**Converting car robot toy**

**Who it is for**
- Children from three years up, who want two toys in one: a low sports car that unfolds by hand into a robot with a sword and a cannon.
- Our customer imports toys for discount chains and reopens the price every season. This is a cheap toy, and cost decides between solutions that play equally well.
- Volume: 100,000 a year.

**Car**
- At most 230 mm long, 95 mm wide and 60 mm high.
- Rolls on four wheels, and keeps its shape when a hand presses on the roof with 20 N.

**Robot**
- At least 160 mm to the top of the head, and stands unaided.
- Each hand takes the 5 mm pegs common to such figures' accessories.
- Holds any arm pose with a weapon of up to 26 g in each hand.

**Both**
- At most 250 g, weapons included.
- Converts both ways by a child's hand, without tools. Only the weapons may come off.
- Main windows, headlamps and weapons in contrasting colours.
- No batteries.

**Safety and abuse**
- EN 71-1 and ASTM F963; indoor use, with drops and rough handling.
- A 67 N pull on a limb, in any pose, leaves no lasting damage.
- A door that is wrenched off goes back on by hand.

**Maker**
- A plastics moulder with hand assembly.
- Its presses mould one colour at a time.
- Small holes come out within ±0.1 mm. They can be held closer only by tuning the tool after trial shots.

# The design

**Which panel becomes which limb**

Three loads shape this toy: 20 N on the roof of the car, 67 N on a limb, and a 26 g weapon at the end of an arm. Before them comes the puzzle of using every car panel twice.

I start with the feet. The rear quarters are the largest solid-looking pieces, about 86 mm long. As shins they would leave only the tail's end to stand on, under 30 mm deep plus a toe. As feet, with a toe that folds out of the tail, they give about 95 mm from heel to toe tip. That matters, because the doors will stand up behind the shoulders and bring the figure to about 270 mm. So the quarters are feet, and a separate shin folds into a slot in each.

The toes lie at the tail, so the legs must lie face up in the car if the feet are to point forwards. The bonnet becomes the chest by folding 115° over the shoulders, which puts the torso face down. A waist that turns half a turn settles the contradiction, and the child can pose it too. The head folds back through 180° behind the torso.

The front wheels ride on the upper arms. In the car an arm's centre lies 28 mm from the middle. A fixed shoulder there would leave the arm behind the chest, whose half-width is 41.4 mm. I therefore hang each arm on a 16 mm carrier that swings like a gate. Swung out, it puts the arm's centre at 18 + 16 + 14.3 = 48.3 mm and its inner face at 43.8 mm, clear of the chest.

Roof and engine deck hang on the robot's back by a 22 mm link. The doors sit on cranked links under the bonnet and become wings. Each ends in a 5 mm ball in a slit ring, which lets go when wrenched and snaps back.

**Holding a pose without a ratchet**

There is no motor and no cable; friction is the only brake. Most hinges are a fork, a tongue and a 2 mm pin. Moulded pins would be cheapest, so I try one at the elbow. Under 67 N, each side carries 33.5 N at a lever of 2.6 mm, and 33.5 × 2.6 / 0.785 = 111 MPa, where ABS yields at about 42. Solid steel takes it. The pin's knurled end locks in a 1.97 mm hole in the fork, and the tongue turns on the plain part in a 1.92 mm hole.

That fit is 0.08 mm tight, less than the shop's ordinary ±0.1 mm, so the core pins for these holes must be tuned to ±0.03 mm. Long eyes, as at the knee, grip only part of their length, so that the knurl always holds more than the eye.

A weapon held straight out asks the shoulder for 0.026 × 9.81 × 0.072 = 0.018 N·m. The arm itself adds at most 0.005, and a cannon whose weight lies up to 35 mm beyond the fist at most another 0.009, so no more than 0.032 N·m in all. I estimate 0.15 N·m from the shoulder when new and half that once the plastic has relaxed. Hips should give 0.11 N·m against about 0.035 for standing. The stiffest joints are ankle and toe, at an estimated 0.20 N·m each. A child turns them with 0.20 / 0.06 = 3.3 N at the heel and 0.20 / 0.03 = 6.7 N at the toe's tip.

Chest and neck share one axis. On a common turning pin, each would drag the other. Two short pins, fixed in the yoke, avoid that: the bonnet turns on their 3 mm heads and the neck on their 2 mm tips. Waist and hips are flanged posts squeezed between screwed shells, whose seats are 0.18 mm too shallow, so the shells act as the spring.

Each fist's bore is 5.04 mm in the middle and 5.2 mm at the ends. Two sprung middle fingers stand 0.22 mm into the peg's way and grip it.

**Keeping the car from folding**

Could the hips alone keep the car straight? The roof's load lands about 49 mm behind the front axle, on a 120 mm wheelbase, so the rear wheels carry 20 × 49 / 120 = 8.2 N. They stand 70 mm behind the hips: 0.57 N·m, or 0.29 per hip, against 0.11. The car would sag.

So the doors become its side members. Each plugs into the upper arm with one 3 mm peg and into the rear quarter with two, and carries two pegs of the roof. I estimate 29 N on the worst peg. With half the 2.2 mm flange and the gap as lever, that is 29 × 1.25 / 2.65 = 14 MPa. Two 2.6 mm pegs join the tail halves, two 3 mm pegs hold the deck, and each upper arm wedges onto a tapered tab of the torso.

**Pieces and tools**

At this volume every plastic piece is injection moulded. ABS does for nearly all: stiff, tough and easy to colour. Most skins are 1.6 mm thick, the doors 2 mm and frames 1.8 mm, with about 1° of draft, and side pins form the hinge holes that lie across the pull. Door links, shoulder pegs and hip blocks are acetal, because they spring or turn against ABS. The torso's back is acetal too, for its strength under a pull on an arm. The wing is soft TPU, so that a knock bends it.

One colour per shot means separate windows, lamps, wheel faces and weapon details. To save tools, shins, forearms, fists, toes, carriers and hip blocks serve both sides.

The pins, rivets and axles are cold headed from C10C wire and nickel plated. One 13.5 mm pin serves five hinges. Each wheel runs on a 3.5 mm journal in a 3.7 mm bore, with 0.4 mm of end play, and its hub stands 0.8 mm proud so that the tyre cannot rub. The only bought parts are ten 2.2 × 8 tapping screws.

**On the bench**

Feet and legs are pinned first, and the pelvis is screwed shut round the hip blocks. The torso closes round the waist post, and the carriers are pinned to it. The head and the bonnet follow on the chest pins, then roof and deck, and last each arm with its door. The weapons are built separately. Every toy is converted both ways before packing. Pressed pins are not meant to come out, so service ends at putting a door back.

**Against the brief**

The car is about 203 × 84 × 53 mm: met. From ankle to crest the robot measures 44 + 39 + 24 + 26 + 36.5 = 169.5 mm, before the foot is counted: met. The mass is estimated at 215 g: met on paper. There are no batteries, the colours are separate pieces, the fists take 5 mm pegs, and only the weapons come off to convert: met. Rolling, standing, holding 26 g, 20 N on the roof, a child's strength, refitting a door, and the drops and other tests of both standards are still to be tested.

The 67 N pull is not shown yet. My sums reach only the elbow's pin in a straight pull and the wall behind the arms, which passes by a tenth on an estimate. The other joints, and every hinge pulled against its stop, have to be worked out before release. With the arm hanging I estimate 38 MPa in the wall that carries the brackets, just under the yield of ABS. With the carrier half folded, a wall of ABS should begin to yield near 50 N, which misses the need by 17 N. A thicker wall would take room from the stowed head and carrier, so the torso's back is moulded in acetal, which yields at about 62 MPa: 50 × 62 / 42 = 74 N. Acetal is more slippery than ABS, so the waist's grip has to be measured too, and the pull stays first on the test list.

Two other trade-offs are mine. The feel of the toy depends on tuned holes and on friction that fades. And the toy has 105 pieces from 49 different mouldings, which is a lot for a cheap product. Its cost is not worked out yet, and it is the first thing the customer will ask about. Tools, material, paint and bench time must be priced before any steel is cut.

design.py (build123d, millimetres) builds the pieces and their assembly, and ends with product, the parts list, where each made piece names the folder of its shop programs. Its other words: bodies: what moves as one, the first standing still; joins: how the copies of a body hold; joints: a tree, each at 0 in the pose drawn; order: each copy with the way it comes from, and how far; show: about six seconds of the product at work; yearly: how many are made in a year; spec: the ratings, loads, sizes and flows of such a product; drives: what moves each axis; tools: tool points with their payload. Part 1 of 3:

FILE: design.py
"""A toy coupe that converts by hand into a robot with a sword and a cannon.

Body panels lie in the car's frame: x to the left, y from the front axle to the tail, z up from the road.
Torso and limbs lie in the upright figure's frame, each about its own joint: x to the left, y to the back, z up.
"""
import functools
import math

from build123d import *


# Mouldings. An outline is a list of corners (u, v) or (u, v, radius); one named _HALF is mirrored about u = 0.
WALL = 1.6
FRAME_WALL = 1.8
DRAFT = 1
LUG_DRAFT = 0.6
EDGE = 1.2
SEAM = 0.3
PLAY = 0.15  # at each side of a tongue, and round an inlay
# Small bores and slots are formed by ground core pins, which are tuned after trial shots to +-0.03
FRICTION, JOURNAL_FRICTION = 0.08, 0.06  # a turning eye is this tight on its steel pin or rivet, and the bonnet on its journals, which size them on the way in
CATCH, SLIP = 0.05, 0.1  # a peg that locks the car is this tight between the flats of its slot; one that only bears has this play
PRELOAD, SHELL_PRELOAD = 0.22, 0.18  # a slit ring or a finger, and a pair of screwed shells, are sprung this far by what they grip
CLAMP_GAP = 0.3  # between the rims of two halves round a swivel, so that their seats bear on it
BOND = 0.05
LEAD_IN = 0.3

# Fasteners
PIN, RIVET, JOURNAL, PEG, LOCK_PEG = 2, 2.5, 3.5, 5, 3
PIN_HOLE, RIVET_HOLE = PIN - 0.03, RIVET - 0.04  # the crests of a knurl stand 0.05 proud of its shank, and bite into these bores
EYE_HOLE, RUNNING_HOLE = PIN - FRICTION, JOURNAL + 0.2
# A hinge pin is pressed in flush, plain end first: its knurl locks in the fork's near cheek, and the tongue turns on it. Length and knurl
HINGE_PINS = {"Elbow pin": (10, 2.4), "Carrier pin": (11.5, 2.4), "Shoulder pin": (12, 3.5), "Hinge pin": (13.5, 2.6), "Knee pin": (17, 3.5), "Bracket pin": (18.5, 2.8), "Foot pin": (26, 4)}
PIN_POINT = 0.5
KNEE_GRIP, HIP_GRIP, LINK_GRIP = 6.4, 6, 5  # a long eye grips only this much of its pin, so that the knurl always holds more
CHEST_JOURNAL, CHEST_PIN_TIP = 3, 2.3  # a chest pin's head carries the bonnet, its knurl locks in the yoke, and its plain tip carries the neck
# Rivets and axles seat on the shoulder of their journal and bottom in their bore, which sets the end play
RIVET_HEAD, RIVET_CROWN, RIVET_EDGE, RIVET_SHANK = 6, 1.4, 0.7, 5.5
RIVET_EYE, RIVET_PLAY, EYE_SLIT_WIDTH = 2.7, 0.1, 1  # the eyes of head and door links are slit, and spring on their journals
SCREW, SCREW_LENGTH, SCREW_HEAD, SCREW_CROWN = 2.2, 8, 4.2, 1.8  # tapping screw 2.2 x 8
PILOT, SCREW_CLEAR, POST, WELL, WELL_BORE = 1.7, 2.4, 4.6, 7.2, 4.8
SPIGOT, SCREW_SEAT, PILOT_DEPTH = 0.6, 2, 6.55  # from the parting of two halves

# Wheels
WHEEL, TYRE_WIDTH, WHEELBASE, TRACK_IN = 30, 8, 120, 33
RIM, RIM_THICK, TYRE_BORE, HUB, HUB_LENGTH, AXLE_PLAY = 23.6, 2, 25.6, 6.2, 6.7, 0.2
HUB_PROUD = 0.8  # the hub stands out past the rim of the tyre, so that the rim cannot rub
TREADS, SPOKES = 24, 7
ARCH = 32.4
AXLE_Z = WHEEL / 2
TREAD = [(14.4, -0.6), (16, -0.7), (16, 0.7), (14.4, 0.6)]
SPOKE_GROOVE = [(4.6, -0.4), (7.6, -0.4), (9.4, -2.6), (10, -2), (8.5, 0), (10, 2), (9.4, 2.6), (7.6, 0.4), (4.6, 0.4)]

# Torso, which lies face down in the car with its middle at SPINE_Z
SPINE_Z = 14
TORSO_HALF = [(9, 2, 2), (9, -9), (17, -14), (17, -21), (15, -25.8)]
TORSO_FRONT, TORSO_BACK, NAPE, NAPE_Z = 7.5, 7.5, 3.6, -16  # the head stows above NAPE_Z
TORSO_SCREWS, TORSO_CLAMP_Z = [(0, -3.2), (-10.6, -19.6), (10.6, -19.6)], -8  # the lower two spring the halves onto the waist
BELLY_PLATE = [(1, -18.5), (12, -18.5), (11, -23.5), (1, -23.5)]
CHEST = (5, 11)  # chest and neck fold about one axis
EYE, TONGUE = 3, 5  # radius and thickness of a small hinge's eye
WAIST_Z, WAIST_POST, WAIST_FLANGE, WAIST_BORE = -26, 7, 10.6, 4
NAPE_SIDE, NAPE_WALL_TOP = 9.6, 11.5  # the walls beside the stowed head, which carry the arms
BRACKET_BACK, BUTTRESS_Z = 16, (-10.6, 2)
UPPER_BRACKET_Z, LOWER_BRACKET_Z = (-1.2, 1.8), (-16.8, -14)  # a carrier hangs between two brackets
ARM_TAB_Z, ARM_TAB_THICK, ARM_TAB_HALF, ARM_TAB_REACH, ARM_TAB_TAPER = -15, 3.4, 2.8, 4.5, 3  # in the car each upper arm wedges onto such a tab

# Yoke, neck and head
YOKE_Z, YOKE_BASE, CHEEK_IN, CHEEK_OUT = 2.1, 2, 8.15, 11.2
YOKE_HALF = [(CHEEK_OUT, 3.5), (CHEEK_OUT, -5), (8, -11)]
TANG_HALF, TANG_THICK = [(4.5, 3), (4.5, -7.4, 2)], 3
COLLAR_HALF = [(7.8, -2), (7.8, -7), (6.5, -10.6)]
COLLAR_SLOPE = [(-12, 5), (-4.5, 12.2), (0, 12.2), (0, 20), (-12, 20)]
COLLAR_NOTCH_HALF = [(0, -7.6), (3, -7), (6.5, -1)]
HEAD_AT, NECK_DISC, NECK_HALF = (-6.2, 8.5), 14, 8  # from the neck's pin
HELMET_HALF = [(6.6, -8.6, 7), (9.3, -1), (8.8, 7.2, 6)]
HELMET_LEVELS = [(0.8, 0), (9.5, 0.7), (13, 1.4), (15, 2.6), (16, 4.4)]
HELMET_ROOM = [(0.8, 1.4), (9.5, 2.1), (12.6, 2.8), (14.4, 4.4)]
VISOR_HALF = [(6.1, 0), (5.9, 7), (3.6, 9.2), (0, 8)]
CREST_HALF = [(1, -7.9), (1.8, -3), (1.2, 5.6)]
CREST_SIDE = [(-9, 9), (-7.8, 13), (-4, 16.8), (3, 17), (7, 12.5), (7, 9)]
HORN = [(4.6, -5), (6.6, -5), (8.2, -1), (7.7, 3), (6, 3), (6.2, -1)]
HORN_SIDE = [(-5.5, 9), (-4.8, 16.4), (-1.5, 16.8), (4, 12.5), (4, 9)]
FACE_HALF = [(3.6, 0), (5.7, 3), (5.6, 6.8), (3.4, 8.8), (0, 7.6)]
FACE_FRONT, FACE_BACK = 7.4, 5.4
FACE_SIDE = [(-FACE_BACK + 0.22, -1), (-FACE_BACK, 10), (-9, 10), (-9, -1)]
FACE_FLOOR_HALF = [(3.4, -5.5), (6.6, -1.6), (6.6, 2), (3.6, 4.8)]
FACE_SLIT, FACE_SLIT_END = 1.6, -3.6  # it parts the floor into two jaws
MASK_HALF = [(1.6, 0.8), (2.6, 3.4), (1.2, 5.6), (0, 6.8)]
EYE_SLIT, CHEEK_VENT = [(1.4, 6.6), (2.2, 5.7), (4.6, 6.2), (3.4, 7.7)], [(3.2, 1.6), (4.7, 3.3), (4.6, 5.2), (3.5, 4.6)]
HEAD_PEGS, HEAD_PEG = [(-4.8, 0.8), (4.8, 0.8)], 1.8
BROW_WALL = [(-9, RIVET_EYE + BOND), (-4.2, RIVET_EYE + BOND), (-4, 15), (-9, 15)]  # it hangs from the helmet's brow and is bonded to the back of the face

# Bonnet: rows from the nose to the cowl, each from the middle to the lower rim
BONNET_NET = [
    [(0, -46.5, 15.6), (9, -44, 16.3), (17.5, -38.7, 17.6), (25.5, -33.5, 19), (28, -36, 11), (32.5, -35, 10), (36, -33.5, 4.5)],
    [(0, -39, 20.5), (9, -37.5, 20.5), (17, -33, 21.3), (24.5, -28.7, 22.8), (29, -31.5, 21), (34, -30, 20), (38.5, -27, 4.5)],
    [(0, -30, 24.9), (8.6, -29, 25), (17, -25.5, 25.7), (24.5, -22, 26.8), (30, -24, 27.5), (36, -22, 26.5), (40.5, -19, 7)],
    [(0, -22, 28.2), (9.5, -21, 28.2), (18, -17, 29.3), (26, -12, 31), (32, -12.5, 32.5), (38, -12, 31), (41.1, -11, 9)],
    [(0, -13, 31.6), (10.5, -12, 31.6), (19, -7, 33), (27.5, -0.3, 34.6), (33.5, -0.3, 35.3), (39, -0.3, 33.6), (41.4, -0.3, 12)],
]
BONNET_STEP = [(10.4, -29.6), (23.2, -22.6), (23.6, -19.5), (12.5, -20)]
BONNET_PANEL_HALF = [(8, -27.6), (8.6, -42.8), (0, -45)]
LAMP = [(29.3, -38), (31.4, -38), (33.4, -29.6), (34.8, -18), (33.6, -18), (29.1, -28)]
LAMP_Z, LAMP_PROUD, LAMP_SEAT = 12.5, 0.7, 0.6
SIDE_NOTCH = [(-31.4, 0), (-30.4, 12), (-26.5, 15), (-17.8, 7.9), (-14, 7.9), (-14, 0)]
CHEST_LUG, CHEST_HEEL = 2.2, 5.5
HANGER = [(2.6, -1.5), (CHEST_HEEL, -1.5), (CHEST_HEEL, 4), (-2.6, 11.1), (-5.2, 10.4), (-12, 8.5)]  # about the chest's pin
GRILLE_SCREW, GRILLE_TAB_Y = (18, 12.5), -25
TAB_SIDE = [(3.9, 17.5), (3.5, -2.6), (1.3, -2.6), (1.2, 1.2, 1)]  # half of the slotted tab round a grille screw

# Grille with splitter
GRILLE_HALF = [(26.3, 5.2), (26.3, 13), (24.4, 16.6), (9, 14.2), (0, 13.6)]
GRILLE_WALL_HALF = [(0, -41.5), (9, -39.6), (27, -29.6), (27, -27.8), (8.5, -37.9), (0, -39.8)]
GRILLE_BAR_HALF = [(0, -45.6), (9.5, -43.2), (25, -33.6), (25, -30), (9, -38.6), (0, -40.6)]
GRILLE_LIP_HALF = [(0, -44), (9, -42.6), (11.5, -40.4), (11.5, -37.2), (9, -38.6), (0, -40.6)]
SPLITTER = [(9.6, -37.3), (12.5, -46.5), (31.4, -36), (33, -30), (36, -29), (39, -18.2), (36, -18.2), (30, -26), (27, -27.8)]
GRILLE_FIN = [(12.4, 5.2), (14, 5.2), (10.6, 14.3), (9, 14.1)]
FOG_LAMP, FOG_LAMP_Y = [(18.6, 12), (22.6, 12), (22.6, 14.6), (18.6, 14.2)], 35.6
SPLITTER_STEP = [(22.5, 5), (31, 5), (30.4, 8.4), (26.2, 8.8)]
WINGLET = [(36.8, -30.6), (40.3, -18.2), (35.3, -18.2), (35.5, -30.6)]
WINGLET_SIDE = [(-30.6, 4.4), (-29.9, 11.6), (-26.5, 14.4), (-18.2, 7.6), (-18.2, 4.2)]
SPLITTER_Z, BAR_Z, LIP_Z = 5.3, 11.6, 7.6

# Roof, windscreen, engine deck and wing. A row is y, the crown's height, and the drop at CANOPY_HALF.
CANOPY_HALF = 34
ROOF_ROWS = [(-33, 23.5, 2.9), (-17, 30.1, 2.9), (0, 36.8, 3), (18, 42.8, 3.6), (35, 47, 4.4), (53, 49.2, 5), (71, 49.4, 5.6)]
DECK_ROWS = [(64, 49.5, 5.4), (92, 47.5, 6.5), (122, 42.8, 7), (152, 36.6, 5.5)]
COWL = [(21, -10.3, 25), (30.2, -0.3), (25.7, 18)]
SCREEN_HALF = [(0, -17.6, 30), (10.7, -15.6), *COWL, (21.3, 35)]
REBATE_HALF = [*SCREEN_HALF[:2], (24, -16), (34, -1), (34, 35)]
ROOF_HALF = [(8, -28.2), (10.7, -15.6), *COWL, (21.3, 35), (20, 54, 80), (20.3, 67.7)]
ROOF_LINING_HALF = [(18, 38), (17, 54), (17.3, 63.5)]
GLASS, SCREEN_FRAME, SCREEN_LEDGE = 1.2, 2.6, 4.6
WIPERS = [[(-14, -12), (-13.6, -12.9), (0, -7.4), (-0.4, -6.5)], [(3, -14.6), (3.4, -15.4), (17, -6), (16.5, -5.2)]]
ROOF_SCOOP = [(5, 62), (7.5, 44), (14.5, 62)]
ROOF_SPINE_HALF = [(1.2, 42), (3.2, 63.5)]
ROOF_PEGS = [(37, 40.8), (61, 42.2)]  # they carry the roof in sockets of the doors
ROOF_PEG_WIDTH, ROOF_PEG_THICK, ROOF_PEG_X, ROOF_SOCKET_X = 3, 2, (17.8, 24.4), 22
ROOF_ROOT, ROOF_LINK, ROOF_LINK_ANGLE = (19, -20), 22, 24
LINK_HALF, LINK_EYE, LINK_LUG = 4, 2.8, 2.8
DECK_PIN, DECK_EYE = (68, 50), 2.4  # the knuckle stands proud of the roof so that the deck can fold back
DECK_HALF = [(20.3, 68.3), (20.5, 72), (23.2, 89), (24.6, 92), (24.6, 140), (20, 149)]
DECK_LOUVRE, LOUVRE_PITCH, LOUVRES = [(5, 92), (17, 96), (17, 101), (5, 97)], 11, 4
FIN_THICK, FIN_NECK, FIN_TAB, FIN_RIDGE = 3.2, 1.6, (143, 152), [(74, 49.3), (136, 51.2), (140.4, 51.2)]
DECK_PEG, DECK_PEG_Z, DECK_FOOT = (9.5, 144.6), (30.5, 32.5), 4.4  # a peg and its shoulder hold the deck on each rear quarter
WING_Z, WING_THICK = 49, 2
WING_HALF = [(0, 141), (35, 138.5), (36, 151), (2, 155)]
WING_PLATE = [(130, 38.4), (141, 37.6), (150.6, WING_Z + 1), (148, WING_Z + 2.6), (139, WING_Z + 2.2)]
WING_PLATE_X = 35.2

# Doors: rows from the front wheel to the rear edge, each from the roof rail to the sill
DOOR_NET = [
    [(29, 0.3, 35.3), (32.7, 0.3, 34.9), (35.7, 0.3, 34.3), (39.2, 0.3, 33.3), (40.9, 0.3, 22), (41.2, 0.3, 11), (41.4, 0.3, 5)],
    [(24.5, 18, 41.2), (29, 18, 39), (34, 18, 33.8), (39.3, 18, 30), (40.4, 18, 19), (40.4, 18, 10), (41.4, 18, 5)],
    [(20, 35, 45.6), (24.8, 35, 43.7), (33, 35, 34.6), (38.5, 35, 30.4), (38.6, 35, 17), (39, 35, 10), (41.3, 35, 5)],
    [(18.6, 54, 47.7), (23.5, 54, 45.6), (32.5, 54, 36.4), (38, 53, 32.2), (37.5, 50, 17), (38.5, 49, 10.5), (41.2, 49, 5)],
    [(19, 72, 47.3), (24.3, 72, 45.1), (32, 71, 38.6), (37.6, 68, 34.5), (36.8, 60, 18.5), (38.2, 59, 11), (41.2, 61, 5)],
    [(22, 89, 44.4), (27, 88, 42.4), (32, 85, 40), (37.5, 82, 37), (36.5, 67, 20), (38, 66, 11.5), (41.2, 70, 5)],
]
DOOR_WALL, WINDOW_LEDGE, SILL_Z, SILL_END = 2, 1, 5.1, 68.6
WINDOW = [(23, 35), (52, 37), (68, 39), (71, 44.2), (52, 44.7, 60), (35, 42.7, 60), (21.5, 38.4)]
QUARTER_LIGHT = [(10.5, 35.6), (16.5, 34.9), (16, 37.6)]
DOOR_SCOOP = [(75, 39.8), (83, 40.8), (84.5, 42.4), (75, 44)]
MIRROR, MIRROR_X = [(17, 32.2), (21, 32.2), (21, 37.4, 1), (18.6, 37.4, 1)], (28, 42)
SILL_STRAKE, ARCH_LIP, DOOR_RELIEF = [(21, 7), (63, 7), (62, 9.6), (34, 8.8), (21, 8.2)], 2, 0.6
DOOR_PEG_ROOT, DOOR_PEG_REACH = 4.2, 2.4
ARM_PEG = (19.5, 9.6)  # it plugs into the upper arm
QUARTER_PEGS = [(66, 21.5), (75, 32)]  # they plug into the flange of the rear quarter; the lower one is the door's catch
BALL_AT, BALL, BALL_TIP, BALL_STEM, STALK = (24, 17.5, 31), 5, 1.8, 3, 5.3
DOOR_ROOT, DOOR_ROOT_Z, DOOR_BOSS = (29.5, -7), 25.4, 5.4
LINK_RING, LINK_BAR, RING_LIP, RING_SLIT, BALL_NECK = 7.8, 3, 0.95, 1, 5.6

# Shoulders and arms
CARRIER_ROOT, SHOULDER_Z, CARRIER = (18, 11), -3, 16
CARRIER_WEB_HALF, CARRIER_EYE, CARRIER_RELIEF, CARRIER_NECK, CARRIER_FILLET = 2, 2.8, 1.6, 4.3, 2.5
CARRIER_FORK, CARRIER_THROAT, CARRIER_FORK_Z, YAW_TONGUE = 9, 3.6, (-6.7, 4.9), 6.5
SHOULDER_REACH, LIFT_Z, BLOCK_HALF, BLOCK_EYE = 14.3, 7, 3, 2.7
BLOCK_FACE, BLOCK_THICK, BLOCK_GRIP, LIFT_STOP = 1, 5, 2, -0.8  # the inner part of its bore grips the rivet
PEG_SHANK, PEG_NECK = 6, 4
ARM_HALF, UPPER_ARM, ELBOW_TONGUE, ELBOW_EYE = 4.5, 35, 2.2, 4.4
FRONT_AXLE, AXLE_BOSS = (5.4, -4), 6
LIFT_BOSS, LIFT_BOSS_Y = 4.8, 6.9
UPPER_ARM_BACK = [(-4.6, 4.4), (4.6, 4.4), (6.2, 2.8), (6.2, -16), (5.6, -18), (5.6, -27)]
UPPER_ARM_FRONT = [(-5.6, -27), (-5.6, -19), (-6.3, -17), (-6.3, -7), (-5.7, -6.3), (-6.3, -5.6), (-6.3, -2.6), (-5.7, -1.9), (-6.3, -1.2), (-6.3, 2.7)]
ARM_SOCKET, ARM_SOCKET_FLOOR = (-26.6, -13), 2.5  # it takes the torso's tab
ARM_PANEL = [(-3.4, -21), (3.4, -21), (3.4, -26.5), (-3.4, -26.5)]
FOREARM, FOREARM_EYE = 28, 5
FOREARM_HALF = [(5, 6), (5, -5), (5.3, -6), *((x, z + dz) for z in (-10.4, -14, -17.6) for x, dz in ((5.3, 0.6), (4.9, 0), (5.3, -0.6))), (5.3, -21), (4.5, -FOREARM)]
FOREARM_SIDE = [(-7, -7.5), (-7, -19), (-4.4, -FOREARM - 1), (4.2, -FOREARM - 1), (6.4, -20), (6.4, 2)]
FOREARM_PANELS = [[(2.6, -7.8), (1.6, -11.4)], [(2.8, -12.6), (2.8, -16), (1.4, -18.8)]]
WRIST_STEM, WRIST_HEAD, WRIST_WALL, WRIST_THROAT, WRIST_PRELOAD, WRIST_CORE = 4.4, 6, 2.7, 3.9, 0.16, 2  # the fist snaps in from the back
FIST_BORE_Z, FIST_HALF, FINGER = -9.3, 4.8, 3
FINGER_SLIT, FINGER_ROOT_Z, FIST_GUIDE, KNUCKLE_RELIEF = 1, -7.3, PEG + 0.2, (-1.7, 1.7, -12.5, -10.5)
FIST_SIDE = [(3.4, 0), (3.6, -2.6), (6.2, -4.4), (6.2, -13.2), (5.2, -14.2), (-5.2, -14.2), (-6.2, -13.2), (-6.2, -6), (-7, -5.4), (-6.6, -3.4), (-3.6, -2.4), (-3.4, 0)]

# Pelvis and legs
PELVIS_SIDE, PELVIS_DEPTH, HIP_Z, HIP_X = 8.8, 8, -24, 16
PELVIS_HALF = [(15.2, 0), (17.8, -2.6), (17.8, -9), (13, -13.5), (PELVIS_SIDE, -13.5), (PELVIS_SIDE, -29), (5.5, -33)]
APRON_HALF, APRON = [(6.4, -1.5), (6.4, -20), (4.6, -28)], 11.5
BUCKLE_HALF, BUCKLE_RIBS, BUCKLE_PITCH = [(2.6, -3), (2.6, -19)], 6, 2.6
BELT_PLATE = [(7.6, -2.2), (14.4, -2.2), (15.6, -7.6), (12, -11), (7.6, -11)]
PELVIS_SCREWS, PELVIS_CLAMP_Z, HIP_RIB = [(0, -8), (0, HIP_Z)], -15, 2  # the lower one springs the halves onto both hips
HIP_POST, HIP_FLANGE, HIP_COLLAR, HIP_CORE, HIP_BARREL, HIP_HALF = 6, 9.4, 8, 2.6, 7, 4
THIGH, THIGH_HALF, KNEE_HALF, KNEE_EYE, THIGH_BACK = 39, 6.4, 4.9, 5.2, 7.4
THIGH_SIDE = [(-6, -32), (-6.4, -18), (-8, -15), (-8, 3), (-5, 7.5), (5, 7.5), (THIGH_BACK, 3), (THIGH_BACK, -11), (6.4, -16), (6, -32)]
THIGH_FRONT_HALF = [(THIGH_HALF, 6.8, 6), (THIGH_HALF, -13), (5.7, -16), (KNEE_HALF, -31), (KNEE_HALF, -46)]
THIGH_POCKETS = [(-6, 5.2, -14.4, -6.8, 4.5), (-4.3, 4.3, -24, -16, 3.7), (-4.1, 4.1, -35, -25.4, 3.2)]
SHIELD_HALF, SHIELD_BOSS_HALF = [(4.2, 1), (4.4, -5), (2.4, -13.5)], [(2, -3.5), (1.3, -11)]
THIGH_RIBS = [-19, -22, -25, -28]
SHIN, SHIN_BOSS, SHIN_BOSS_X, SHIN_IN, ANKLE_EYE = 44, 9.6, 8.8, 5.05, 5.5
SHIN_HALF = [(7.7, 10), (7.7, -8), (6.9, -10), (7.2, -17), (6.9, -51)]
SHIN_FRONT = [(-6.3, 8.5), (-7.6, 8.5), (-11.6, 3), (-11.6, -7.5), (-7.6, -9.5), (-9.6, -16.5), (-8.4, -37)]
SHIN_BACK = [(6.4, -37), (7, -8), (6.4, 3), (2, 6.6)]
SHIN_ROOM = [(-6.4, 7), (-9.7, 2.3), (-9.7, -6.4), (-5.5, -8.5), (-7.7, -16.8), (-6.5, -37), (-3.6, -SHIN), (-3, -SHIN - 2), (0, -SHIN - 3.7), (12, -SHIN - 4.2), (12, 12), (-6.4, 12)]
SHIN_RIBS, KNEE_RIDGES = [-14, -27], 3
KNEE_RISE = 10  # the thighs slope up this much in the car

# Rear quarters, which are the feet: rows from the side intake to the tail, each from the middle to the sill
FOOT_NET = [
    [(-2, 76, 19), (25, 90.5, 42), (31, 88, 39.8), (38.5, 84, 35.5), (41, 76, 20), (41.4, 70.6, 5)],
    [(-2, 100, 24), (25, 104, 41), (32, 103, 40), (39.1, 101, 35.5), (41.1, 99, 21), (41.6, 97, 5)],
    [(-2, 120, 28), (25, 120, 38.4), (33, 120, 39), (39.6, 120, 35.3), (41.1, 120, 21), (41.6, 120, 5)],
    [(-2, 138, 32), (25, 138, 34), (32.5, 138, 35.6), (38.6, 137, 32), (40.2, 136, 20), (40.8, 135, 6)],
    [(-2, 148, 31.8), (24, 148, 32), (30.5, 148, 31.4), (36.8, 146.5, 26), (38.8, 144, 17), (39.6, 142, 6.5)],
    [(-2, 156, 29.6), (22, 155, 30.2), (28.5, 154, 25), (35, 152.5, 19.4), (37.4, 150, 14), (38.4, 148, 7)],
]
FOOT_IN, SOLE_Z, HEEL_Y, BULKHEAD_Y = SEAM, 4, 77.5, 150
SHIN_REST = (99, 13.6)  # the folded shin lies on this rib
CHANNEL_HALF, CHANNEL_END = SHIN_BOSS_X + PLAY, 141
FENDER_LOUVRE, FENDER_LOUVRES = [(26.4, 0, 1), (31, 1, 1), (31, 4, 1), (26.4, 3, 1)], [104, 126, 133]
INTAKE = [(76.2, 5.6), (77.6, 5.6), (77.8, 20), (88.8, 39), (85, 39), (74.6, 20), (74.6, 18), (76, 17.8)]
FLANGE_X, FLANGE_THICK = 33.8, 2.2  # the floor of the intake, which takes the door's pegs
FLANGE = [(62.4, 17.4), (77, 17.4), (77, 20), (85.3, 35.2), (72, 35.2), (62.4, 24)]
AXLE_RIB, PIN_RIB = 5, 4.2
AXLE_RIB_POCKET = (2.2, 18.6, 30.4)  # width, bottom and top
INNER_PANELS = [[(82, 6.5), (99, 6.5), (99, 19.5), (82, 16)], [(101.5, 6.5), (119, 6.5), (119, 23.5), (101.5, 20)]]
TAIL_LAMP = [(24.6, 149), (29, 149), (28.6, 152.6)]
FOOT_PEGS, FOOT_PEG, FOOT_PEG_LENGTH = [(124, 10), (138, 14)], 2.6, 3  # they lock the two halves of the tail
BUMPER_NOTCH = [(130, 0), (130, 16.4), (160, 17.4), (160, 0)]
BUMPER = [(FOOT_IN, 7.6), (35.6, 7.6), (34.6, 16.2), (21.4, 28), (FOOT_IN, 27.4)]
BUMPER_VENT = [(1.9, 19), (12, 19), (15, 22), (22.5, 22), (27.5, 17), (31.4, 17), (20.8, 26.4), (1.9, 25.8)]
DIFFUSER_BAYS = [
    [(1.9, 9), (10, 9), (10, 17.4), (1.9, 17.4)],
    [(11.4, 9), (16.4, 9), (16.4, 20.4), (15.6, 20.4), (11.4, 16.2)],
    [(17.8, 9), (26.4, 9), (26, 16.2), (21.8, 20.4), (17.8, 20.4)],
    [(27.8, 9), (33.8, 9), (33.1, 15.4), (27.5, 15.4)],
]
BUMPER_DEPTH, BUMPER_PEGS, BUMPER_PEG = 5.6, [(11, 23), (21, 23)], 2.8
BUMPER_WRAP = [(34, 152), (36.4, 152), (39, 143), (40.3, 137), (38.7, 137), (37.4, 142.6), (35.2, 150), (34, 150)]
TOE_PIN, TOE_EYE = (144, 7.5), 3.4
TOE_RELIEF = [(-4.8, -1.7), (4.8, -1.7), (4.8, 6), (-4.8, 6)]  # leaves the pin two short eyes
TOE_HALF = [(7.2, 0), (7.8, 13), (6.8, 22), (5.2, 23), (3.8, 30)]
TOE_SIDE = [(-1, -TOE_EYE), (31, -TOE_EYE), (31, -0.3), (22, TOE_EYE), (-1, TOE_EYE)]
TOE_RIDGE = [(0.7, 8), (1.9, 8), (1.9, 9), (4.4, 9.6), (4.4, 10.8), (1.9, 10.4), (1.9, 12.6), (5, 13.2), (5, 14.4), (1.9, 14), (1.9, 16.2), (4, 16.8), (4, 18), (1.9, 17.6), (1.9, 20.5), (0.7, 20.5)]

# Sword: y runs along the blade from the middle of the fist
HILT_HALF = [(8, 21), (8, 28), (15, 29), (23.5, 24, 1.2), (23.5, 34), (15, 45), (8, 43), (8, 48.5), (15.5, 48.5, 1.2), (16, 58, 1.2), (10, 59), (7, 63), (10, 68), (6.5, 74), (6.5, 86.8)]
HILT_THICK, POMMEL_Y = 1.4, -10
HILT_SHIELD_HALF = [(6.6, 21.6), (7.6, 23.5), (7.4, 44), (5.2, 47), (5.2, 52)]
HILT_ARROW_HALF = [(4, 51), (9.2, 58), (0, 73)]
HILT_RIDGE_HALF, HILT_RIDGE_Y = [(5.6, 1.3), (0, 1.9)], (66, 85.6)
HILT_GUARD = [(8.8, 36), (17, 35), (22.6, 27.6), (22.6, 33.6), (14.7, 44), (8.8, 42.2)]
HILT_LOOPS = [[(0, 26), (3.8, 30), (3.8, 42), (0, 46.5)], [(0, 52.6), (3.6, 55.4), (3.6, 61), (0, 65)]]
BLADE_HALF, BLADE_THICK = [(6.5, 87), (12.3, 84.2, 1.6), (12.7, 93), (7.3, 101), (5.8, 115), (7.8, 119), (7.8, 140), (0, 150.8, 2.4)], 2
BLADE_LOOP_HALF = [(0, 115), (4.2, 120.5), (4.2, 139), (0, 145)]
BLADE_GROOVE = [(10.9, 88.2), (10.9, 89.8), (3.6, 95.6), (3, 110.4), (4.8, 113.4), (4.2, 114.6), (1.8, 110.8), (2.4, 95)]
BLADE_STUDS, STUD, SWORD_TANG_HALF, SWORD_LAP = [(0, 90.5), (0, 137)], 2.6, [(6.1, 80), (6.1, 95), (2.8, 106), (2.8, 140.5)], 0
GROOVE, GROOVE_DEPTH = 1.2, 0.6

# Cannon: y runs forward and z up from the middle of the fist
CANNON_SIDE = [(-26, 8), (3, 8), (3, 31), (-1, 34), (-22, 33), (-25, 37), (-34, 37), (-32, 14), (-27, 13)]
CANNON_HALF, BORE_Z, SCOPE_Z = 9, 21, 47
TOWER, TOWER_HALF = [(-17.5, 28), (-6.5, 28), (-8, 54), (-16.5, 54)], 6
SHROUD = [(0, 0), (9.7, 0), (9.7, 12.5), (11.3, 13.5), (11.3, 28.4), (10.4, 29), (0, 29.4)]
SHROUD_ROOM = [(0, -2), (8.1, -2), (8.1, 13.6), (9.5, 14.8), (9.5, 31), (0, 31)]
SCOPE = [(0, -24.9), (2.4, -24.9), (3.6, -24.5), (4.8, -23.5), (4.8, -21), (3.6, -20.3), (3.6, -9.5), (4.8, -8.5), (4.8, 6), (0, 6)]
SCOPE_ROOM = [(0, -23.1), (2.1, -23.1), (2.1, -8.5), (3.2, -7.5), (3.2, 7), (0, 7)]
SCOPE_KNOB_Y, SCOPE_KNOB = -12.5, 5
SIGHT_SIDE, SIGHT_HALF = [(3.5, 40), (14.5, 39.4), (18.5, 54.4), (3.5, 54.4)], 7
SIGHT_PLUG, SIGHT_SLOTS = [(4, 41.7), (11, 41.9), (11, 52.1), (4, 52.3)], [43.4, 47, 50.6]
CANNON_PLATES = [[(-0.6, 9.4), (1.8, 9.4), (1.8, 30.4), (-0.6, 32)], [(-32.6, 35.6), (-30.8, 15.2), (-28.6, 14.8), (-30.2, 33.4), (-25, 33.4), (-26, 35.6)]]
CANNON_RAIL = [(-23.5, 9.6, 1), (-2.5, 9.6, 1), (-2.5, 14.2, 1), (-23.5, 14.2, 1)]
COOLING_FIN, COOLING_PITCH, COOLING_FINS = [(-20.4, 27.2), (-19.1, 27.2), (-17.6, 31.8), (-18.9, 31.8)], 2.6, 4
SHROUD_RIB = [(14.6, BORE_Z - 1), (27.4, BORE_Z - 1), (27.4, BORE_Z + 1), (14.6, BORE_Z + 1)]
KNOB_FLUTES, FLUTE = 8, 0.9
CANNON_SCREWS = [(-20, BORE_Z), (-9, BORE_Z), (18, BORE_Z)]
DRUM = [(0, -26.4), (2.4, -26.4), (4, -26), (4.2, -24), (5.5, -23.6), (5.5, -21.6), (4.9, -21.2), (5.5, -20.8), (5.5, -9), (4.9, -8.6), (5.5, -8.2), (5.5, -4), (4.6, -3), (2.4, -2.6), (0, -2.6)]
DRUM_ROOM = [(0, -24.6), (2.4, -24.6), (3.6, -22.4), (3.6, -4.8), (2.4, -4.4), (0, -4.4)]
BARRELS_Y, BARRELS_LENGTH, BARRELS, BARREL, BARREL_CIRCLE, BARREL_CORE = 24, 74, 6, 6.8, 12, 14.4
BARREL_WALL, BARREL_DRAFT, MUZZLE_BORE = 1.4, 0.6, 8.8
BARREL_FLANGE, FLANGE_FLATS = 20.2, 18.8
GRIP_COLLAR, GRIP_ROOT, GRIP_SEAT, GRIP_END = 6.6, 9.4, 7.1, -6
BAND_AT, BAND_LENGTH, MUZZLE_AT, MUZZLE_LENGTH, SLEEVE = 26, 3.5, 53, 15, 22
BAYONET_LUG = [(-9.5, 8), (-9.5, 14.4), (-13, 14.4), (-12.4, 10.4)]
FORESIGHT = [(9.5, 5), (15.5, 7), (16.5, 12.5), (9.5, 14)]
VENT, VENT_PITCH = 1.9, 3.4  # all vents lie along the mould's pull

# Places that follow from the sizes above
TOP, SIDE, FRONT = Plane.XY, Plane.YZ, Plane.XZ
BACK = Plane((0, 0, 0), (-1, 0, 0), (0, 1, 0))
AHEAD = Plane((0, 0, 0), (0, 0, 1), (0, 1, 0))
ALONG_X, ALONG_Y, ABOUT, OVER = Rot(Y=90), Rot(X=-90), Rot(Z=180), Rot(X=180)
CAR_CHEST = (-CHEST[1], CHEST[0] + SPINE_Z)
ROOF_PIN = (-ROOF_ROOT[1] + ROOF_LINK * math.cos(math.radians(ROOF_LINK_ANGLE)), ROOF_ROOT[0] + SPINE_Z + ROOF_LINK * math.sin(math.radians(ROOF_LINK_ANGLE)))
ANKLE_PIN = (-WAIST_Z - HIP_Z + THIGH * math.cos(math.radians(KNEE_RISE)) + SHIN, SPINE_Z + THIGH * math.sin(math.radians(KNEE_RISE)))
CARRIER_STOWED = 180 - math.degrees(math.asin((CARRIER_ROOT[1] + SPINE_Z + FRONT_AXLE[0] - AXLE_Z) / CARRIER))
DOOR_LINK = math.dist(DOOR_ROOT, BALL_AT[:2])
DOOR_LINK_STOWED = math.degrees(math.asin((DOOR_ROOT[0] - BALL_AT[0]) / DOOR_LINK))
LUG_IN, LUG_OUT = LINK_HALF + PLAY, LINK_HALF + PLAY + LINK_LUG
CHEST_LUG_IN, CHEST_LUG_OUT = CHEEK_OUT + PLAY, CHEEK_OUT + PLAY + CHEST_LUG
CHANNEL_IN, CHANNEL_OUT = HIP_X - CHANNEL_HALF, HIP_X + CHANNEL_HALF
PEG_END = SHOULDER_REACH + BLOCK_FACE - BLOCK_THICK
STOWED = Vector(math.cos(math.radians(CARRIER_STOWED)), -math.sin(math.radians(CARRIER_STOWED)))  # the way in which a stowed carrier points
ARM_STOWED = Vector(*CARRIER_ROOT) + STOWED * CARRIER + Vector(SHOULDER_REACH, 0)
AXLE_SEAT = TRACK_IN - HUB_PROUD - AXLE_PLAY
JOURNALS = {"Axle pin": HUB_PROUD + HUB_LENGTH + 2 * AXLE_PLAY, "Pivot rivet": RIVET_EYE + RIVET_PLAY, "Shoulder rivet": BLOCK_THICK + RIVET_PLAY}
CHEEK_FACE = CHEEK_OUT - 0.1
CARRIER_ROOT_Z = (LOWER_BRACKET_Z[1] + PLAY - SHOULDER_Z, UPPER_BRACKET_Z[0] - PLAY - SHOULDER_Z)
YAW_TONGUE_Z = (TONGUE / 2 - YAW_TONGUE, TONGUE / 2)

# Bores across the pull of their moulds: plane, centre, diameter (of a slot: its sizes along u and v), mouth, floor
BRACKET_BORES = [
    (TOP, (s * CARRIER_ROOT[0], CARRIER_ROOT[1]), PIN_HOLE, mouth, floor)
    for mouth, floor in ((UPPER_BRACKET_Z[1], UPPER_BRACKET_Z[0] - 1), (LOWER_BRACKET_Z[0], LOWER_BRACKET_Z[1] + 1)) for s in (1, -1)
]
ROOF_ROOT_BORE = (SIDE, ROOF_ROOT, PIN_HOLE, LUG_OUT, -LUG_OUT - 1)
YOKE_BORES = [(SIDE, CHEST, PIN_HOLE, s * CHEEK_OUT, s * (CHEEK_IN - 1)) for s in (1, -1)]
TANG_BORE = (FRONT, TORSO_SCREWS[0], POST + 0.2, TANG_THICK, -1)
NECK_BORE = (TOP, (0, HEAD_AT[0]), RIVET_HOLE, HEAD_AT[1], HEAD_AT[1] - RIVET_SHANK)
FACE_BORES = [(TOP, (0, 0), JOURNAL - PRELOAD, RIVET_EYE, -0.5), *((TOP, at, HEAD_PEG + 2 * PLAY, RIVET_EYE, -0.5) for at in HEAD_PEGS)]
BONNET_BORES = [(SIDE, CAR_CHEST, CHEST_JOURNAL - JOURNAL_FRICTION, s * CHEST_LUG_OUT, s * (CHEST_LUG_IN - 1)) for s in (1, -1)]
ROOF_BORES = [(SIDE, at, PIN_HOLE, LUG_OUT, -LUG_OUT - 1) for at in (ROOF_PIN, DECK_PIN)]
DOOR_LINK_BORE = (TOP, (0, 0), JOURNAL - PRELOAD, DOOR_ROOT_Z - RIVET_EYE, DOOR_ROOT_Z + 0.5)
DECK_BORES = [(SIDE, DECK_PIN, hole, s * LINK_HALF, LINK_HALF - LINK_GRIP) for s, hole in ((1, EYE_HOLE), (-1, PIN + SLIP))]
CARRIER_BORES = [
    *((TOP, (0, 0), EYE_HOLE, z, z + s * (CARRIER_EYE + 1)) for z, s in zip(CARRIER_ROOT_Z, (1, -1))),
    *((TOP, (CARRIER, 0), PIN_HOLE, z, inner + s * 0.5) for z, inner, s in zip(CARRIER_FORK_Z, YAW_TONGUE_Z, (1, -1))),
]
PEG_BORE = (SIDE, (0, 0), RIVET_HOLE, PEG_END, PEG_END - RIVET_SHANK)
LIFT_BORE = (BACK, (0, 0), PIN_HOLE, LIFT_BOSS_Y, LIFT_BOSS_Y - HINGE_PINS["Shoulder pin"][0] - 0.2)
ARM_SLOT = (SIDE, (0, -SHOULDER_Z - LIFT_Z - ARM_PEG[0]), (LOCK_PEG - CATCH, LOCK_PEG + 0.5), ARM_HALF - 0.5, 0)
ELBOW_BORE = (SIDE, (0, 0), PIN_HOLE, FOREARM_HALF[0][0], -FOREARM_HALF[0][0] - 1)
WRIST_BORE = (TOP, (0, 0), WRIST_STEM - WRIST_PRELOAD, -FOREARM, WRIST_WALL + 0.5 - FOREARM)
FIST_CORE = (TOP, (0, 0), WRIST_CORE, WRIST_WALL + RIVET_PLAY + WALL, -4)
WAIST_CORE = (TOP, (0, 0), WAIST_BORE, FRAME_WALL + 0.4 + WALL, -FRAME_WALL - 0.5)
HIP_FLANGE_X = PELVIS_SIDE - FRAME_WALL - 0.2 - HIP_X
HIP_CORE_BORE = (SIDE, (0, 0), HIP_CORE, HIP_FLANGE_X - WALL, -HIP_BARREL / 2)
SPREAD_BORE = (BACK, (0, 0), PIN_HOLE, THIGH_BACK, THIGH_BACK - HINGE_PINS["Hinge pin"][0] - 0.2)
SHIN_BORES = [(SIDE, (0, z), hole, s * SHIN_BOSS_X, s * (SHIN_IN - 1)) for z, hole in ((0, PIN_HOLE), (-SHIN, EYE_HOLE)) for s in (1, -1)]
FOOT_FACE = FOOT_IN + 0.3
FOOT_BORES = [(SIDE, at, PIN_HOLE, FOOT_FACE, CHANNEL_OUT + FRAME_WALL + 1) for at in (ANKLE_PIN, TOE_PIN)]
REAR_AXLE_BORE = (SIDE, (WHEELBASE, AXLE_Z), RIVET_HOLE, AXLE_SEAT, AXLE_SEAT - RIVET_SHANK)
BUMPER_BORES = [(BACK, (-x, z), BUMPER_PEG + 2 * BOND, BULKHEAD_Y, BULKHEAD_Y - 3) for x, z in BUMPER_PEGS]
FOOT_SOCKETS = [(SIDE, centre, (FOOT_PEG + 0.6, FOOT_PEG - CATCH), FOOT_FACE, FOOT_IN + 3) for centre in FOOT_PEGS]
FLANGE_SLOTS = [(SIDE, centre, (LOCK_PEG + 0.4, LOCK_PEG + fit), FLANGE_X, FLANGE_X - FLANGE_THICK - 0.5) for centre, fit in zip(QUARTER_PEGS, (-CATCH, SLIP))]
DECK_SLOT = (TOP, DECK_PEG, (LOCK_PEG - CATCH, LOCK_PEG + 1.2), DECK_PEG_Z[1] - 0.3, DECK_PEG_Z[0] - 1)
TOE_BORES = [(SIDE, (0, 0), EYE_HOLE, s * SHIN_BOSS_X, s * (TOE_RELIEF[1][0] - 1)) for s in (1, -1)]


# Sketches
def mirrored(half):
    """A whole outline from its half."""
    return [*half, *((-p[0], *p[1:]) for p in reversed(half) if p[0])]


def flipped(points, side):
    return [(side * p[0], *p[1:]) for p in points]


def shifted(points, du, dv):
    return [(p[0] + du, p[1] + dv, *p[2:]) for p in points]


def box(u0, u1, v0, v1, *radius):
    return [(u0, v0, *radius), (u1, v0, *radius), (u1, v1, *radius), (u0, v1, *radius)]


def lobe(before, centre, radius, after):
    """Corners that lead an outline from one point anticlockwise round an eye to the next."""
    def touch(point, way):
        du, dv = point[0] - centre[0], point[1] - centre[1]
        return math.atan2(dv, du) + way * math.acos(radius / math.hypot(du, dv))

    start = touch(before, 1)
    step = (touch(after, -1) - start) % math.tau / 4
    reach = radius / math.cos(step)
    return [before, *((centre[0] + reach * math.cos(start + k * step), centre[1] + reach * math.sin(start + k * step), radius) for k in (1, 3)), after]


def sketch(plane, points, height=0, inset=0):
    """The face inside an outline, set in all round by inset."""
    spots = [Vector(p[0], p[1]) for p in points]
    hand = math.copysign(1, sum(a.cross(b).Z for a, b in zip(spots, spots[1:] + spots[:1])))
    corners = []
    for k, spot in enumerate(spots):
        come, go = (spot - spots[k - 1]).normalized(), (spots[(k + 1) % len(spots)] - spot).normalized()
        turn = math.atan2(come.cross(go).Z, come.dot(go))
        tip = spot + Vector(0, 0, hand).cross(come + go) * (inset / (1 + come.dot(go)))
        if len(points[k]) == 2:
            corners.append([tip])
            continue
        radius = max(points[k][2] - inset * hand * math.copysign(1, turn), 0.2)
        leg = radius * math.tan(abs(turn) / 2)
        corners.append([tip - come * leg, tip + (go - come).normalized() * (radius / math.cos(turn / 2) - radius), tip + go * leg])
    edges = []
    for corner, following in zip(corners, corners[1:] + corners[:1]):
        if len(corner) == 3:
            edges.append(Edge.make_three_point_arc(*corner))
        if (following[0] - corner[-1]).length > 1e-5:
            edges.append(Edge.make_line(corner[-1], following[0]))
    return plane.offset(height) * Face(Wire(edges))


# Tool bodies
def slope(degrees):
    return math.tan(math.radians(degrees))


def stack(plane, points, levels):
    """An outline lofted through levels (height, inset)."""
    return Solid.make_loft([sketch(plane, points, *level).outer_wire() for level in levels], ruled=True)


def prism(plane, points, start=-200, end=200, draft=0, inset=0):
    """An outline extruded from start to end, narrowing by the draft."""
    if draft:
        return stack(plane, points, [(start, inset), (end, inset + abs(end - start) * slope(draft))])
    return Solid.extrude(sketch(plane, points, start, inset), plane.z_dir * (end - start))


def slab(plane, points, front, back, edge=0, inset=0):
    """An outline drafted both ways from its plane, with chamfered edges."""
    def half(depth):
        rise = abs(depth) * slope(DRAFT) + inset
        return [(depth - math.copysign(edge, depth), rise), (depth, rise + edge)] if edge else [(depth, rise)]

    return stack(plane, points, [*half(-back)[::-1], (0, inset), *half(front)])


def turned(plane, centre, profile, sweep=360):
    """A profile (radius, height) revolved about the plane's normal."""
    return plane * (Pos(*centre) * Solid.revolve(sketch(Plane.XZ, profile), sweep, Axis.Z))


def rod(plane, centre, diameter, start, end, draft=0):
    return turned(plane, centre, [(0, start), (diameter / 2, start), (diameter / 2 - abs(end - start) * slope(draft), end), (0, end)])


def barrel(plane, centre, diameter, half):
    """A hinge's barrel, drafted both ways from its middle."""
    end = diameter / 2 - half * slope(DRAFT)
    return turned(plane, centre, [(0, -half), (end, -half), (diameter / 2, 0), (end, half), (0, half)])


def peg(plane, centre, diameter, root, tip):
    r, lead = diameter / 2, math.copysign(LEAD_IN, tip - root)
    return turned(plane, centre, [(0, root), (r, root), (r, tip - lead), (r - LEAD_IN, tip), (0, tip)])


def core_pin(plane, centre, diameter, mouth, floor, reach=0.6):
    """A bore or slot with a lead-in at its mouth, carried on outward by reach."""
    out = math.copysign(1, mouth - floor)
    if isinstance(diameter, tuple):
        u, v = (size / 2 for size in diameter)
        return stack(plane, shifted(box(-u, u, -v, v), *centre), [(floor, 0), (mouth - out * LEAD_IN, 0), (mouth, -LEAD_IN), (mouth + out * reach, -LEAD_IN)])
    r = diameter / 2
    return turned(plane, centre, [(0, floor), (r, floor), (r, mouth - out * LEAD_IN), (r + LEAD_IN, mouth), (r + LEAD_IN, mouth + out * reach), (0, mouth + out * reach)])


def lug(plane, points, one, other, centre, way):
    """A plate between two heights, true at centre, whose faces close in along way."""
    low, high = sorted((one, other))
    along = Vector(*way).normalized()
    across = Plane(plane.from_local_coords(Vector(*centre)), plane.x_dir * along.X + plane.y_dir * along.Y, (plane.x_dir * along.X + plane.y_dir * along.Y).cross(plane.z_dir))
    lean = 45 * slope(LUG_DRAFT)
    return prism(plane, points) & prism(across, [(-45, low - lean), (45, low + lean), (45, high - lean), (-45, high + lean)])


def net_offset(net, depth):
    """A net of points moved along its normals, mitred at the creases."""
    grid, moved = [[Vector(*p) for p in row] for row in net], []
    for i, row in enumerate(grid):
        moved.append([])
        for j, point in enumerate(row):
            along = grid[min(i + 1, len(grid) - 1)][j] - grid[max(i - 1, 0)][j]
            normals = [(row[k + 1] - row[k]).cross(along).normalized() for k in (j - 1, j) if 0 <= k < len(row) - 1]
            moved[-1].append(point + (normals[0] + normals[-1]) * (depth / (1 + normals[0].dot(normals[-1]))))
    return moved

def skin(net, outer=0, inner=-WALL, ground=TOP):
    """A creased panel between two offsets of a net; without inner, all that lies between it and the ground."""
    above = net_offset(net, outer)
    below = [[p.project_to_plane(ground.offset(-5)) for p in row] for row in above] if inner is None else net_offset(net, inner)
    rings = [a + b[::-1] for a, b in zip(above, below)]
    stations = [sum(p[1] for p in row) / len(row) for row in net]
    creases = [Edge.make_spline(list(column), parameters=stations) for column in zip(*rings)]
    faces = [Face.make_surface_from_curves(a, b) for a, b in zip(creases, creases[1:] + creases[:1])]
    for a, b in ((above[0], below[0]), (above[-1], below[-1])):
        faces += [Face.make_surface_from_curves(Edge.make_line(a[j], a[j + 1]), Edge.make_line(b[j], b[j + 1])) for j in range(len(a) - 1)]
    return Solid(Shell(faces)).fix()


def canopy(rows, outer=0, inner=-WALL):
    """A smooth, crowned panel between two heights above its rows."""
    sections = []
    for y, crown, drop in rows:
        top, bottom = ([(-CANOPY_HALF, y, crown + h - drop), (0, y, crown + h), (CANOPY_HALF, y, crown + h - drop)] for h in (outer, inner))
        sections.append(Wire([Edge.make_three_point_arc(*top), Edge.make_line(top[2], bottom[2]), Edge.make_three_point_arc(*bottom[::-1]), Edge.make_line(bottom[0], top[0])]))
    return Solid.make_loft(sections)


# Features
def cut(*tools):
    for tool in tools:
        add(tool, mode=Mode.SUBTRACT)


def pad(plane, points, start, end, draft=DRAFT, inset=0, mode=Mode.ADD):
    """An outline extruded with draft: a pad, or with Mode.SUBTRACT a pocket."""
    if draft:
        loft([sketch(plane, points, start, inset), sketch(plane, points, end, inset + abs(end - start) * slope(draft))], ruled=True, mode=mode)
    else:
        extrude(sketch(plane, points, start, inset), amount=end - start, dir=plane.z_dir, mode=mode)


pocket = functools.partial(pad, mode=Mode.SUBTRACT)


def trim(plane, points):
    """Keeps what lies inside an outline."""
    pad(plane, points, -200, 200, draft=0, mode=Mode.INTERSECT)


def bores(*holes, reach=0.6):
    cut(*(core_pin(*hole, reach) for hole in holes))


def eye_bore(plane, centre, half, grip=None):
    """The bore of a hinge's tongue, with a lead-in at both ends. Beyond the length of its grip it only guides the pin."""
    step, far_end = (half - grip, PIN + SLIP) if grip else (0, EYE_HOLE)
    bores((plane, centre, EYE_HOLE, half, step), (plane, centre, far_end, -half, step))


def tray(plane, points, depth):
    """A half shell that is open at its plane."""
    rise = depth * slope(DRAFT)
    loft([sketch(plane, points, *level) for level in ((0, 0), (depth - EDGE, rise), (depth, rise + EDGE))], ruled=True)
    pocket(plane, points, 0, depth - WALL, inset=FRAME_WALL)


def screw_post(plane, centre, depth):
    """The boss that a screw cuts into. Its spigot locates the other half."""
    r = PILOT / 2
    add(rod(plane, centre, POST, -SPIGOT, depth, -0.6))
    cut(turned(plane, centre, [(0, -SPIGOT), (r + LEAD_IN, -SPIGOT), (r + 0.04, LEAD_IN - SPIGOT), (r - 0.04, PILOT_DEPTH), (0, PILOT_DEPTH)]))


def screw_well(plane, centre, depth):
    """The boss in which a screw's head is sunk. It seats on the post."""
    add(rod(plane, centre, WELL, 0, depth, -DRAFT))
    cut(rod(plane, centre, SCREW_CLEAR, 0, depth), rod(plane, centre, WELL_BORE, SCREW_SEAT, depth + 3, -DRAFT), rod(plane, centre, POST + 0.2, -1, SPIGOT))


def clamp_relief(below):
    """What a back half's rim gives up below this height, so that its seats bear on the swivels."""
    return prism(BACK, box(-30, 30, -50, below), -1, CLAMP_GAP)


def loop_groove(plane, points, face, floor):
    cut(prism(plane, points, face, floor) - prism(plane, points, inset=GROOVE))


def other_hand(piece):
    with BuildPart() as hand:
        add(piece.mirror(Plane.YZ))
    return hand.part


# Torso and head
def arm_tab(side):
    """The tapered tab that carries an upper arm, and with it a front wheel, in the car."""
    mouth, y = ARM_STOWED.X - ARM_HALF, ARM_STOWED.Y
    tip, half = mouth + ARM_TAB_REACH, ARM_TAB_HALF - (ARM_TAB_REACH - 0.5) * slope(ARM_TAB_TAPER)
    outline = [
        (11, 0), (11, y - ARM_TAB_HALF - 0.1), (mouth, y - ARM_TAB_HALF), (tip - 0.5, y - half), (tip, y - half + 0.5),
        (tip, y + half - 0.5), (tip - 0.5, y + half), (mouth, y + ARM_TAB_HALF), (mouth - PLAY, y + ARM_TAB_HALF), (mouth - 0.4, 0),
    ]
    return lug(TOP, flipped(outline, side), ARM_TAB_Z - ARM_TAB_THICK / 2, ARM_TAB_Z + ARM_TAB_THICK / 2, (0, 0), (0, -1))


def make_torso_front():
    """Its seat is shallower than the waist's post, so the shells spring on the post when the screws are home."""
    with BuildPart() as torso:
        tray(FRONT, mirrored(TORSO_HALF), TORSO_FRONT)
        for side in (1, -1):
            pad(FRONT, flipped(BELLY_PLATE, side), TORSO_FRONT - 0.5, TORSO_FRONT + 0.7, draft=20)
            add(arm_tab(side) - prism(FRONT, mirrored(TORSO_HALF), inset=FRAME_WALL - 0.2))
        pocket(FRONT, mirrored(TANG_HALF), 0, TANG_THICK, draft=0, inset=-0.1)
        cut(rod(TOP, (0, SHELL_PRELOAD), WAIST_POST, WAIST_Z, WAIST_Z + 3))
        for centre in TORSO_SCREWS:
            screw_post(FRONT, centre, TORSO_FRONT - 1)
    return torso.part


def beside_carrier(y):
    """The point at this depth that is just clear of the inner edge of a stowed carrier."""
    edge = Vector(*CARRIER_ROOT) + Vector(STOWED.Y, -STOWED.X) * (EYE + PLAY + 0.05)
    return edge.X + (y - edge.Y) * STOWED.X / STOWED.Y, y


def make_torso_back():
    """Each arm hangs between two brackets on a wall beside the stowed head, and a buttress fills the room up to the stowed carrier."""
    nape = [(NAPE, 10), (NAPE, NAPE_Z + 0.6), (TORSO_BACK + 1, NAPE_Z), (TORSO_BACK + 1, 10)]
    foot, knee, top = (beside_carrier(y) for y in (0, NAPE, NAPE_WALL_TOP))
    low, high = BUTTRESS_Z
    wall = [(0, high - 0.1), (0, low - 0.2), (NAPE - 1, low - 0.3), (NAPE - 1, NAPE_Z - 0.6), (BRACKET_BACK - 0.5, NAPE_Z - 0.4), (BRACKET_BACK - 0.5, high - 0.4)]
    wall_section = [(8.4, -1), (foot[0] - 0.1, -1), (foot[0] - 0.3, BRACKET_BACK), (NAPE_SIDE + 0.2, BRACKET_BACK), (NAPE_SIDE, NAPE - 0.1), (8.4, NAPE - 0.6)]
    buttress = [foot, top, (NAPE_SIDE + 0.8, NAPE_WALL_TOP), (NAPE_SIDE + 0.6, 0)]
    stay = box(NAPE_SIDE + 0.6, knee[0], LOWER_BRACKET_Z[1] - 1, low + 0.5)
    rear = (NAPE_SIDE + 1.6, BRACKET_BACK)
    upper = [*lobe(beside_carrier(CARRIER_ROOT[1] - EYE), CARRIER_ROOT, EYE, rear), (NAPE_SIDE + 0.5, NAPE_WALL_TOP - 1), (NAPE_SIDE + 1, CARRIER_ROOT[1] - EYE)]
    lower = [*lobe((TORSO_HALF[2][0], CLAMP_GAP), CARRIER_ROOT, EYE, rear), (NAPE_SIDE + 0.5, NAPE_WALL_TOP - 1), (NAPE_SIDE + 0.4, CLAMP_GAP)]
    ear = lobe((TORSO_BACK - 1, WAIST_Z + 1.2), ROOF_ROOT, LINK_EYE, (TORSO_BACK - 1, NAPE_Z - 0.8))
    room = prism(BACK, mirrored(TORSO_HALF), 0, TORSO_BACK - WALL, DRAFT, FRAME_WALL) - prism(SIDE, nape, inset=-WALL)
    with BuildPart() as torso:
        add(stack(BACK, mirrored(TORSO_HALF), [(0, 0), (TORSO_BACK, TORSO_BACK * slope(DRAFT))]))
        cut(prism(SIDE, nape))
        for side in (1, -1):
            add(lug(TOP, flipped(lower, side), *LOWER_BRACKET_Z, CARRIER_ROOT, (0, 1)))
            pad(BACK, flipped(stay, -side), CLAMP_GAP, NAPE_WALL_TOP - 0.1, draft=LUG_DRAFT)
        cut(room)
        for side in (1, -1):
            add(prism(SIDE, wall) & prism(TOP, flipped(wall_section, side)))
            add(lug(TOP, flipped(buttress, side), low, high, (0, 0), (0, 1)))
            add(lug(TOP, flipped(upper, side), *UPPER_BRACKET_Z, CARRIER_ROOT, (0, 1)))
            add(lug(SIDE, ear, side * LUG_IN, side * LUG_OUT, ROOF_ROOT, (1, 0)))
        cut(clamp_relief(TORSO_CLAMP_Z))
        for centre, depth in zip(TORSO_SCREWS, (NAPE, TORSO_BACK, TORSO_BACK)):
            screw_well(BACK, centre, depth - 0.5)
        cut(rod(TOP, (0, 0), WAIST_POST, WAIST_Z, WAIST_Z + 3))
        bores(*BRACKET_BORES, ROOF_ROOT_BORE)
    return torso.part


def make_yoke():
    """The black collar in the bonnet's notch; its cheeks hold the pins of chest and neck"""
    top = YOKE_Z + YOKE_BASE
    with BuildPart() as yoke:
        pad(TOP, mirrored(YOKE_HALF), top, YOKE_Z)
        add(prism(TOP, mirrored(COLLAR_HALF), top, 14, DRAFT) - prism(SIDE, COLLAR_SLOPE))
        cut(prism(TOP, mirrored(COLLAR_NOTCH_HALF), 9.6, 15, -DRAFT))
        cut(prism(TOP, box(-5.6, 5.6, -9, -4), YOKE_Z, 8, DRAFT) - prism(SIDE, COLLAR_SLOPE, inset=-WALL))
        add(lug(FRONT, mirrored([(TANG_HALF[0][0], YOKE_Z), (TANG_HALF[1][0] - 0.2, *TANG_HALF[1][1:])]), 0, TANG_THICK, (0, YOKE_Z), (0, -1)))
        for side in (1, -1):
            add(lug(SIDE, lobe((3.4, top - 1), CHEST, EYE, (-2.5, top - 1)), side * CHEEK_IN, side * CHEEK_FACE, CHEST, (0, 1)))
            pad(TOP, flipped(box(CHEEK_OUT - 1, CHEST_LUG_OUT, 0.4, CHEST[0] - 1.6), side), top, CHEST[1] - 3.6)
        bores(*YOKE_BORES, TANG_BORE)
    return yoke.part


def make_neck():
    y, z = HEAD_AT
    with BuildPart() as neck:
        add(barrel(SIDE, (0, 0), 2 * EYE, NECK_HALF))
        add(slab(SIDE, [(0, -1), (2, 1), (0, z - 1), (y, z - 1), (y, z - 5)], 1.6, 1.6))
        add(turned(TOP, (0, y), [(0, z - 7), (2.7, z - 6.8), (2.7, z - 2.4), (NECK_DISC / 2, z - 1.6), (NECK_DISC / 2, z - 0.5), (3.5, z), (0, z)]))
        bores(NECK_BORE)
        eye_bore(SIDE, (0, 0), NECK_HALF)
    return neck.part


def make_visor_face():
    with BuildPart() as face:
        pad(TOP, mirrored(FACE_FLOOR_HALF), 0, RIVET_EYE)
        add(prism(FRONT, mirrored(FACE_HALF), 5, FACE_FRONT) & prism(SIDE, FACE_SIDE))
        pad(FRONT, mirrored(MASK_HALF), FACE_FRONT, FACE_FRONT + 1.3, draft=25)
        for side in (1, -1):
            for hollow in (EYE_SLIT, CHEEK_VENT):
                pocket(FRONT, flipped(hollow, side), FACE_FRONT, FACE_FRONT - 0.8, draft=0)
        pocket(TOP, box(-FACE_SLIT / 2, FACE_SLIT / 2, FACE_SLIT_END, 6, FACE_SLIT / 2), 0, RIVET_EYE, draft=0)
        bores(*FACE_BORES)
    return face.part
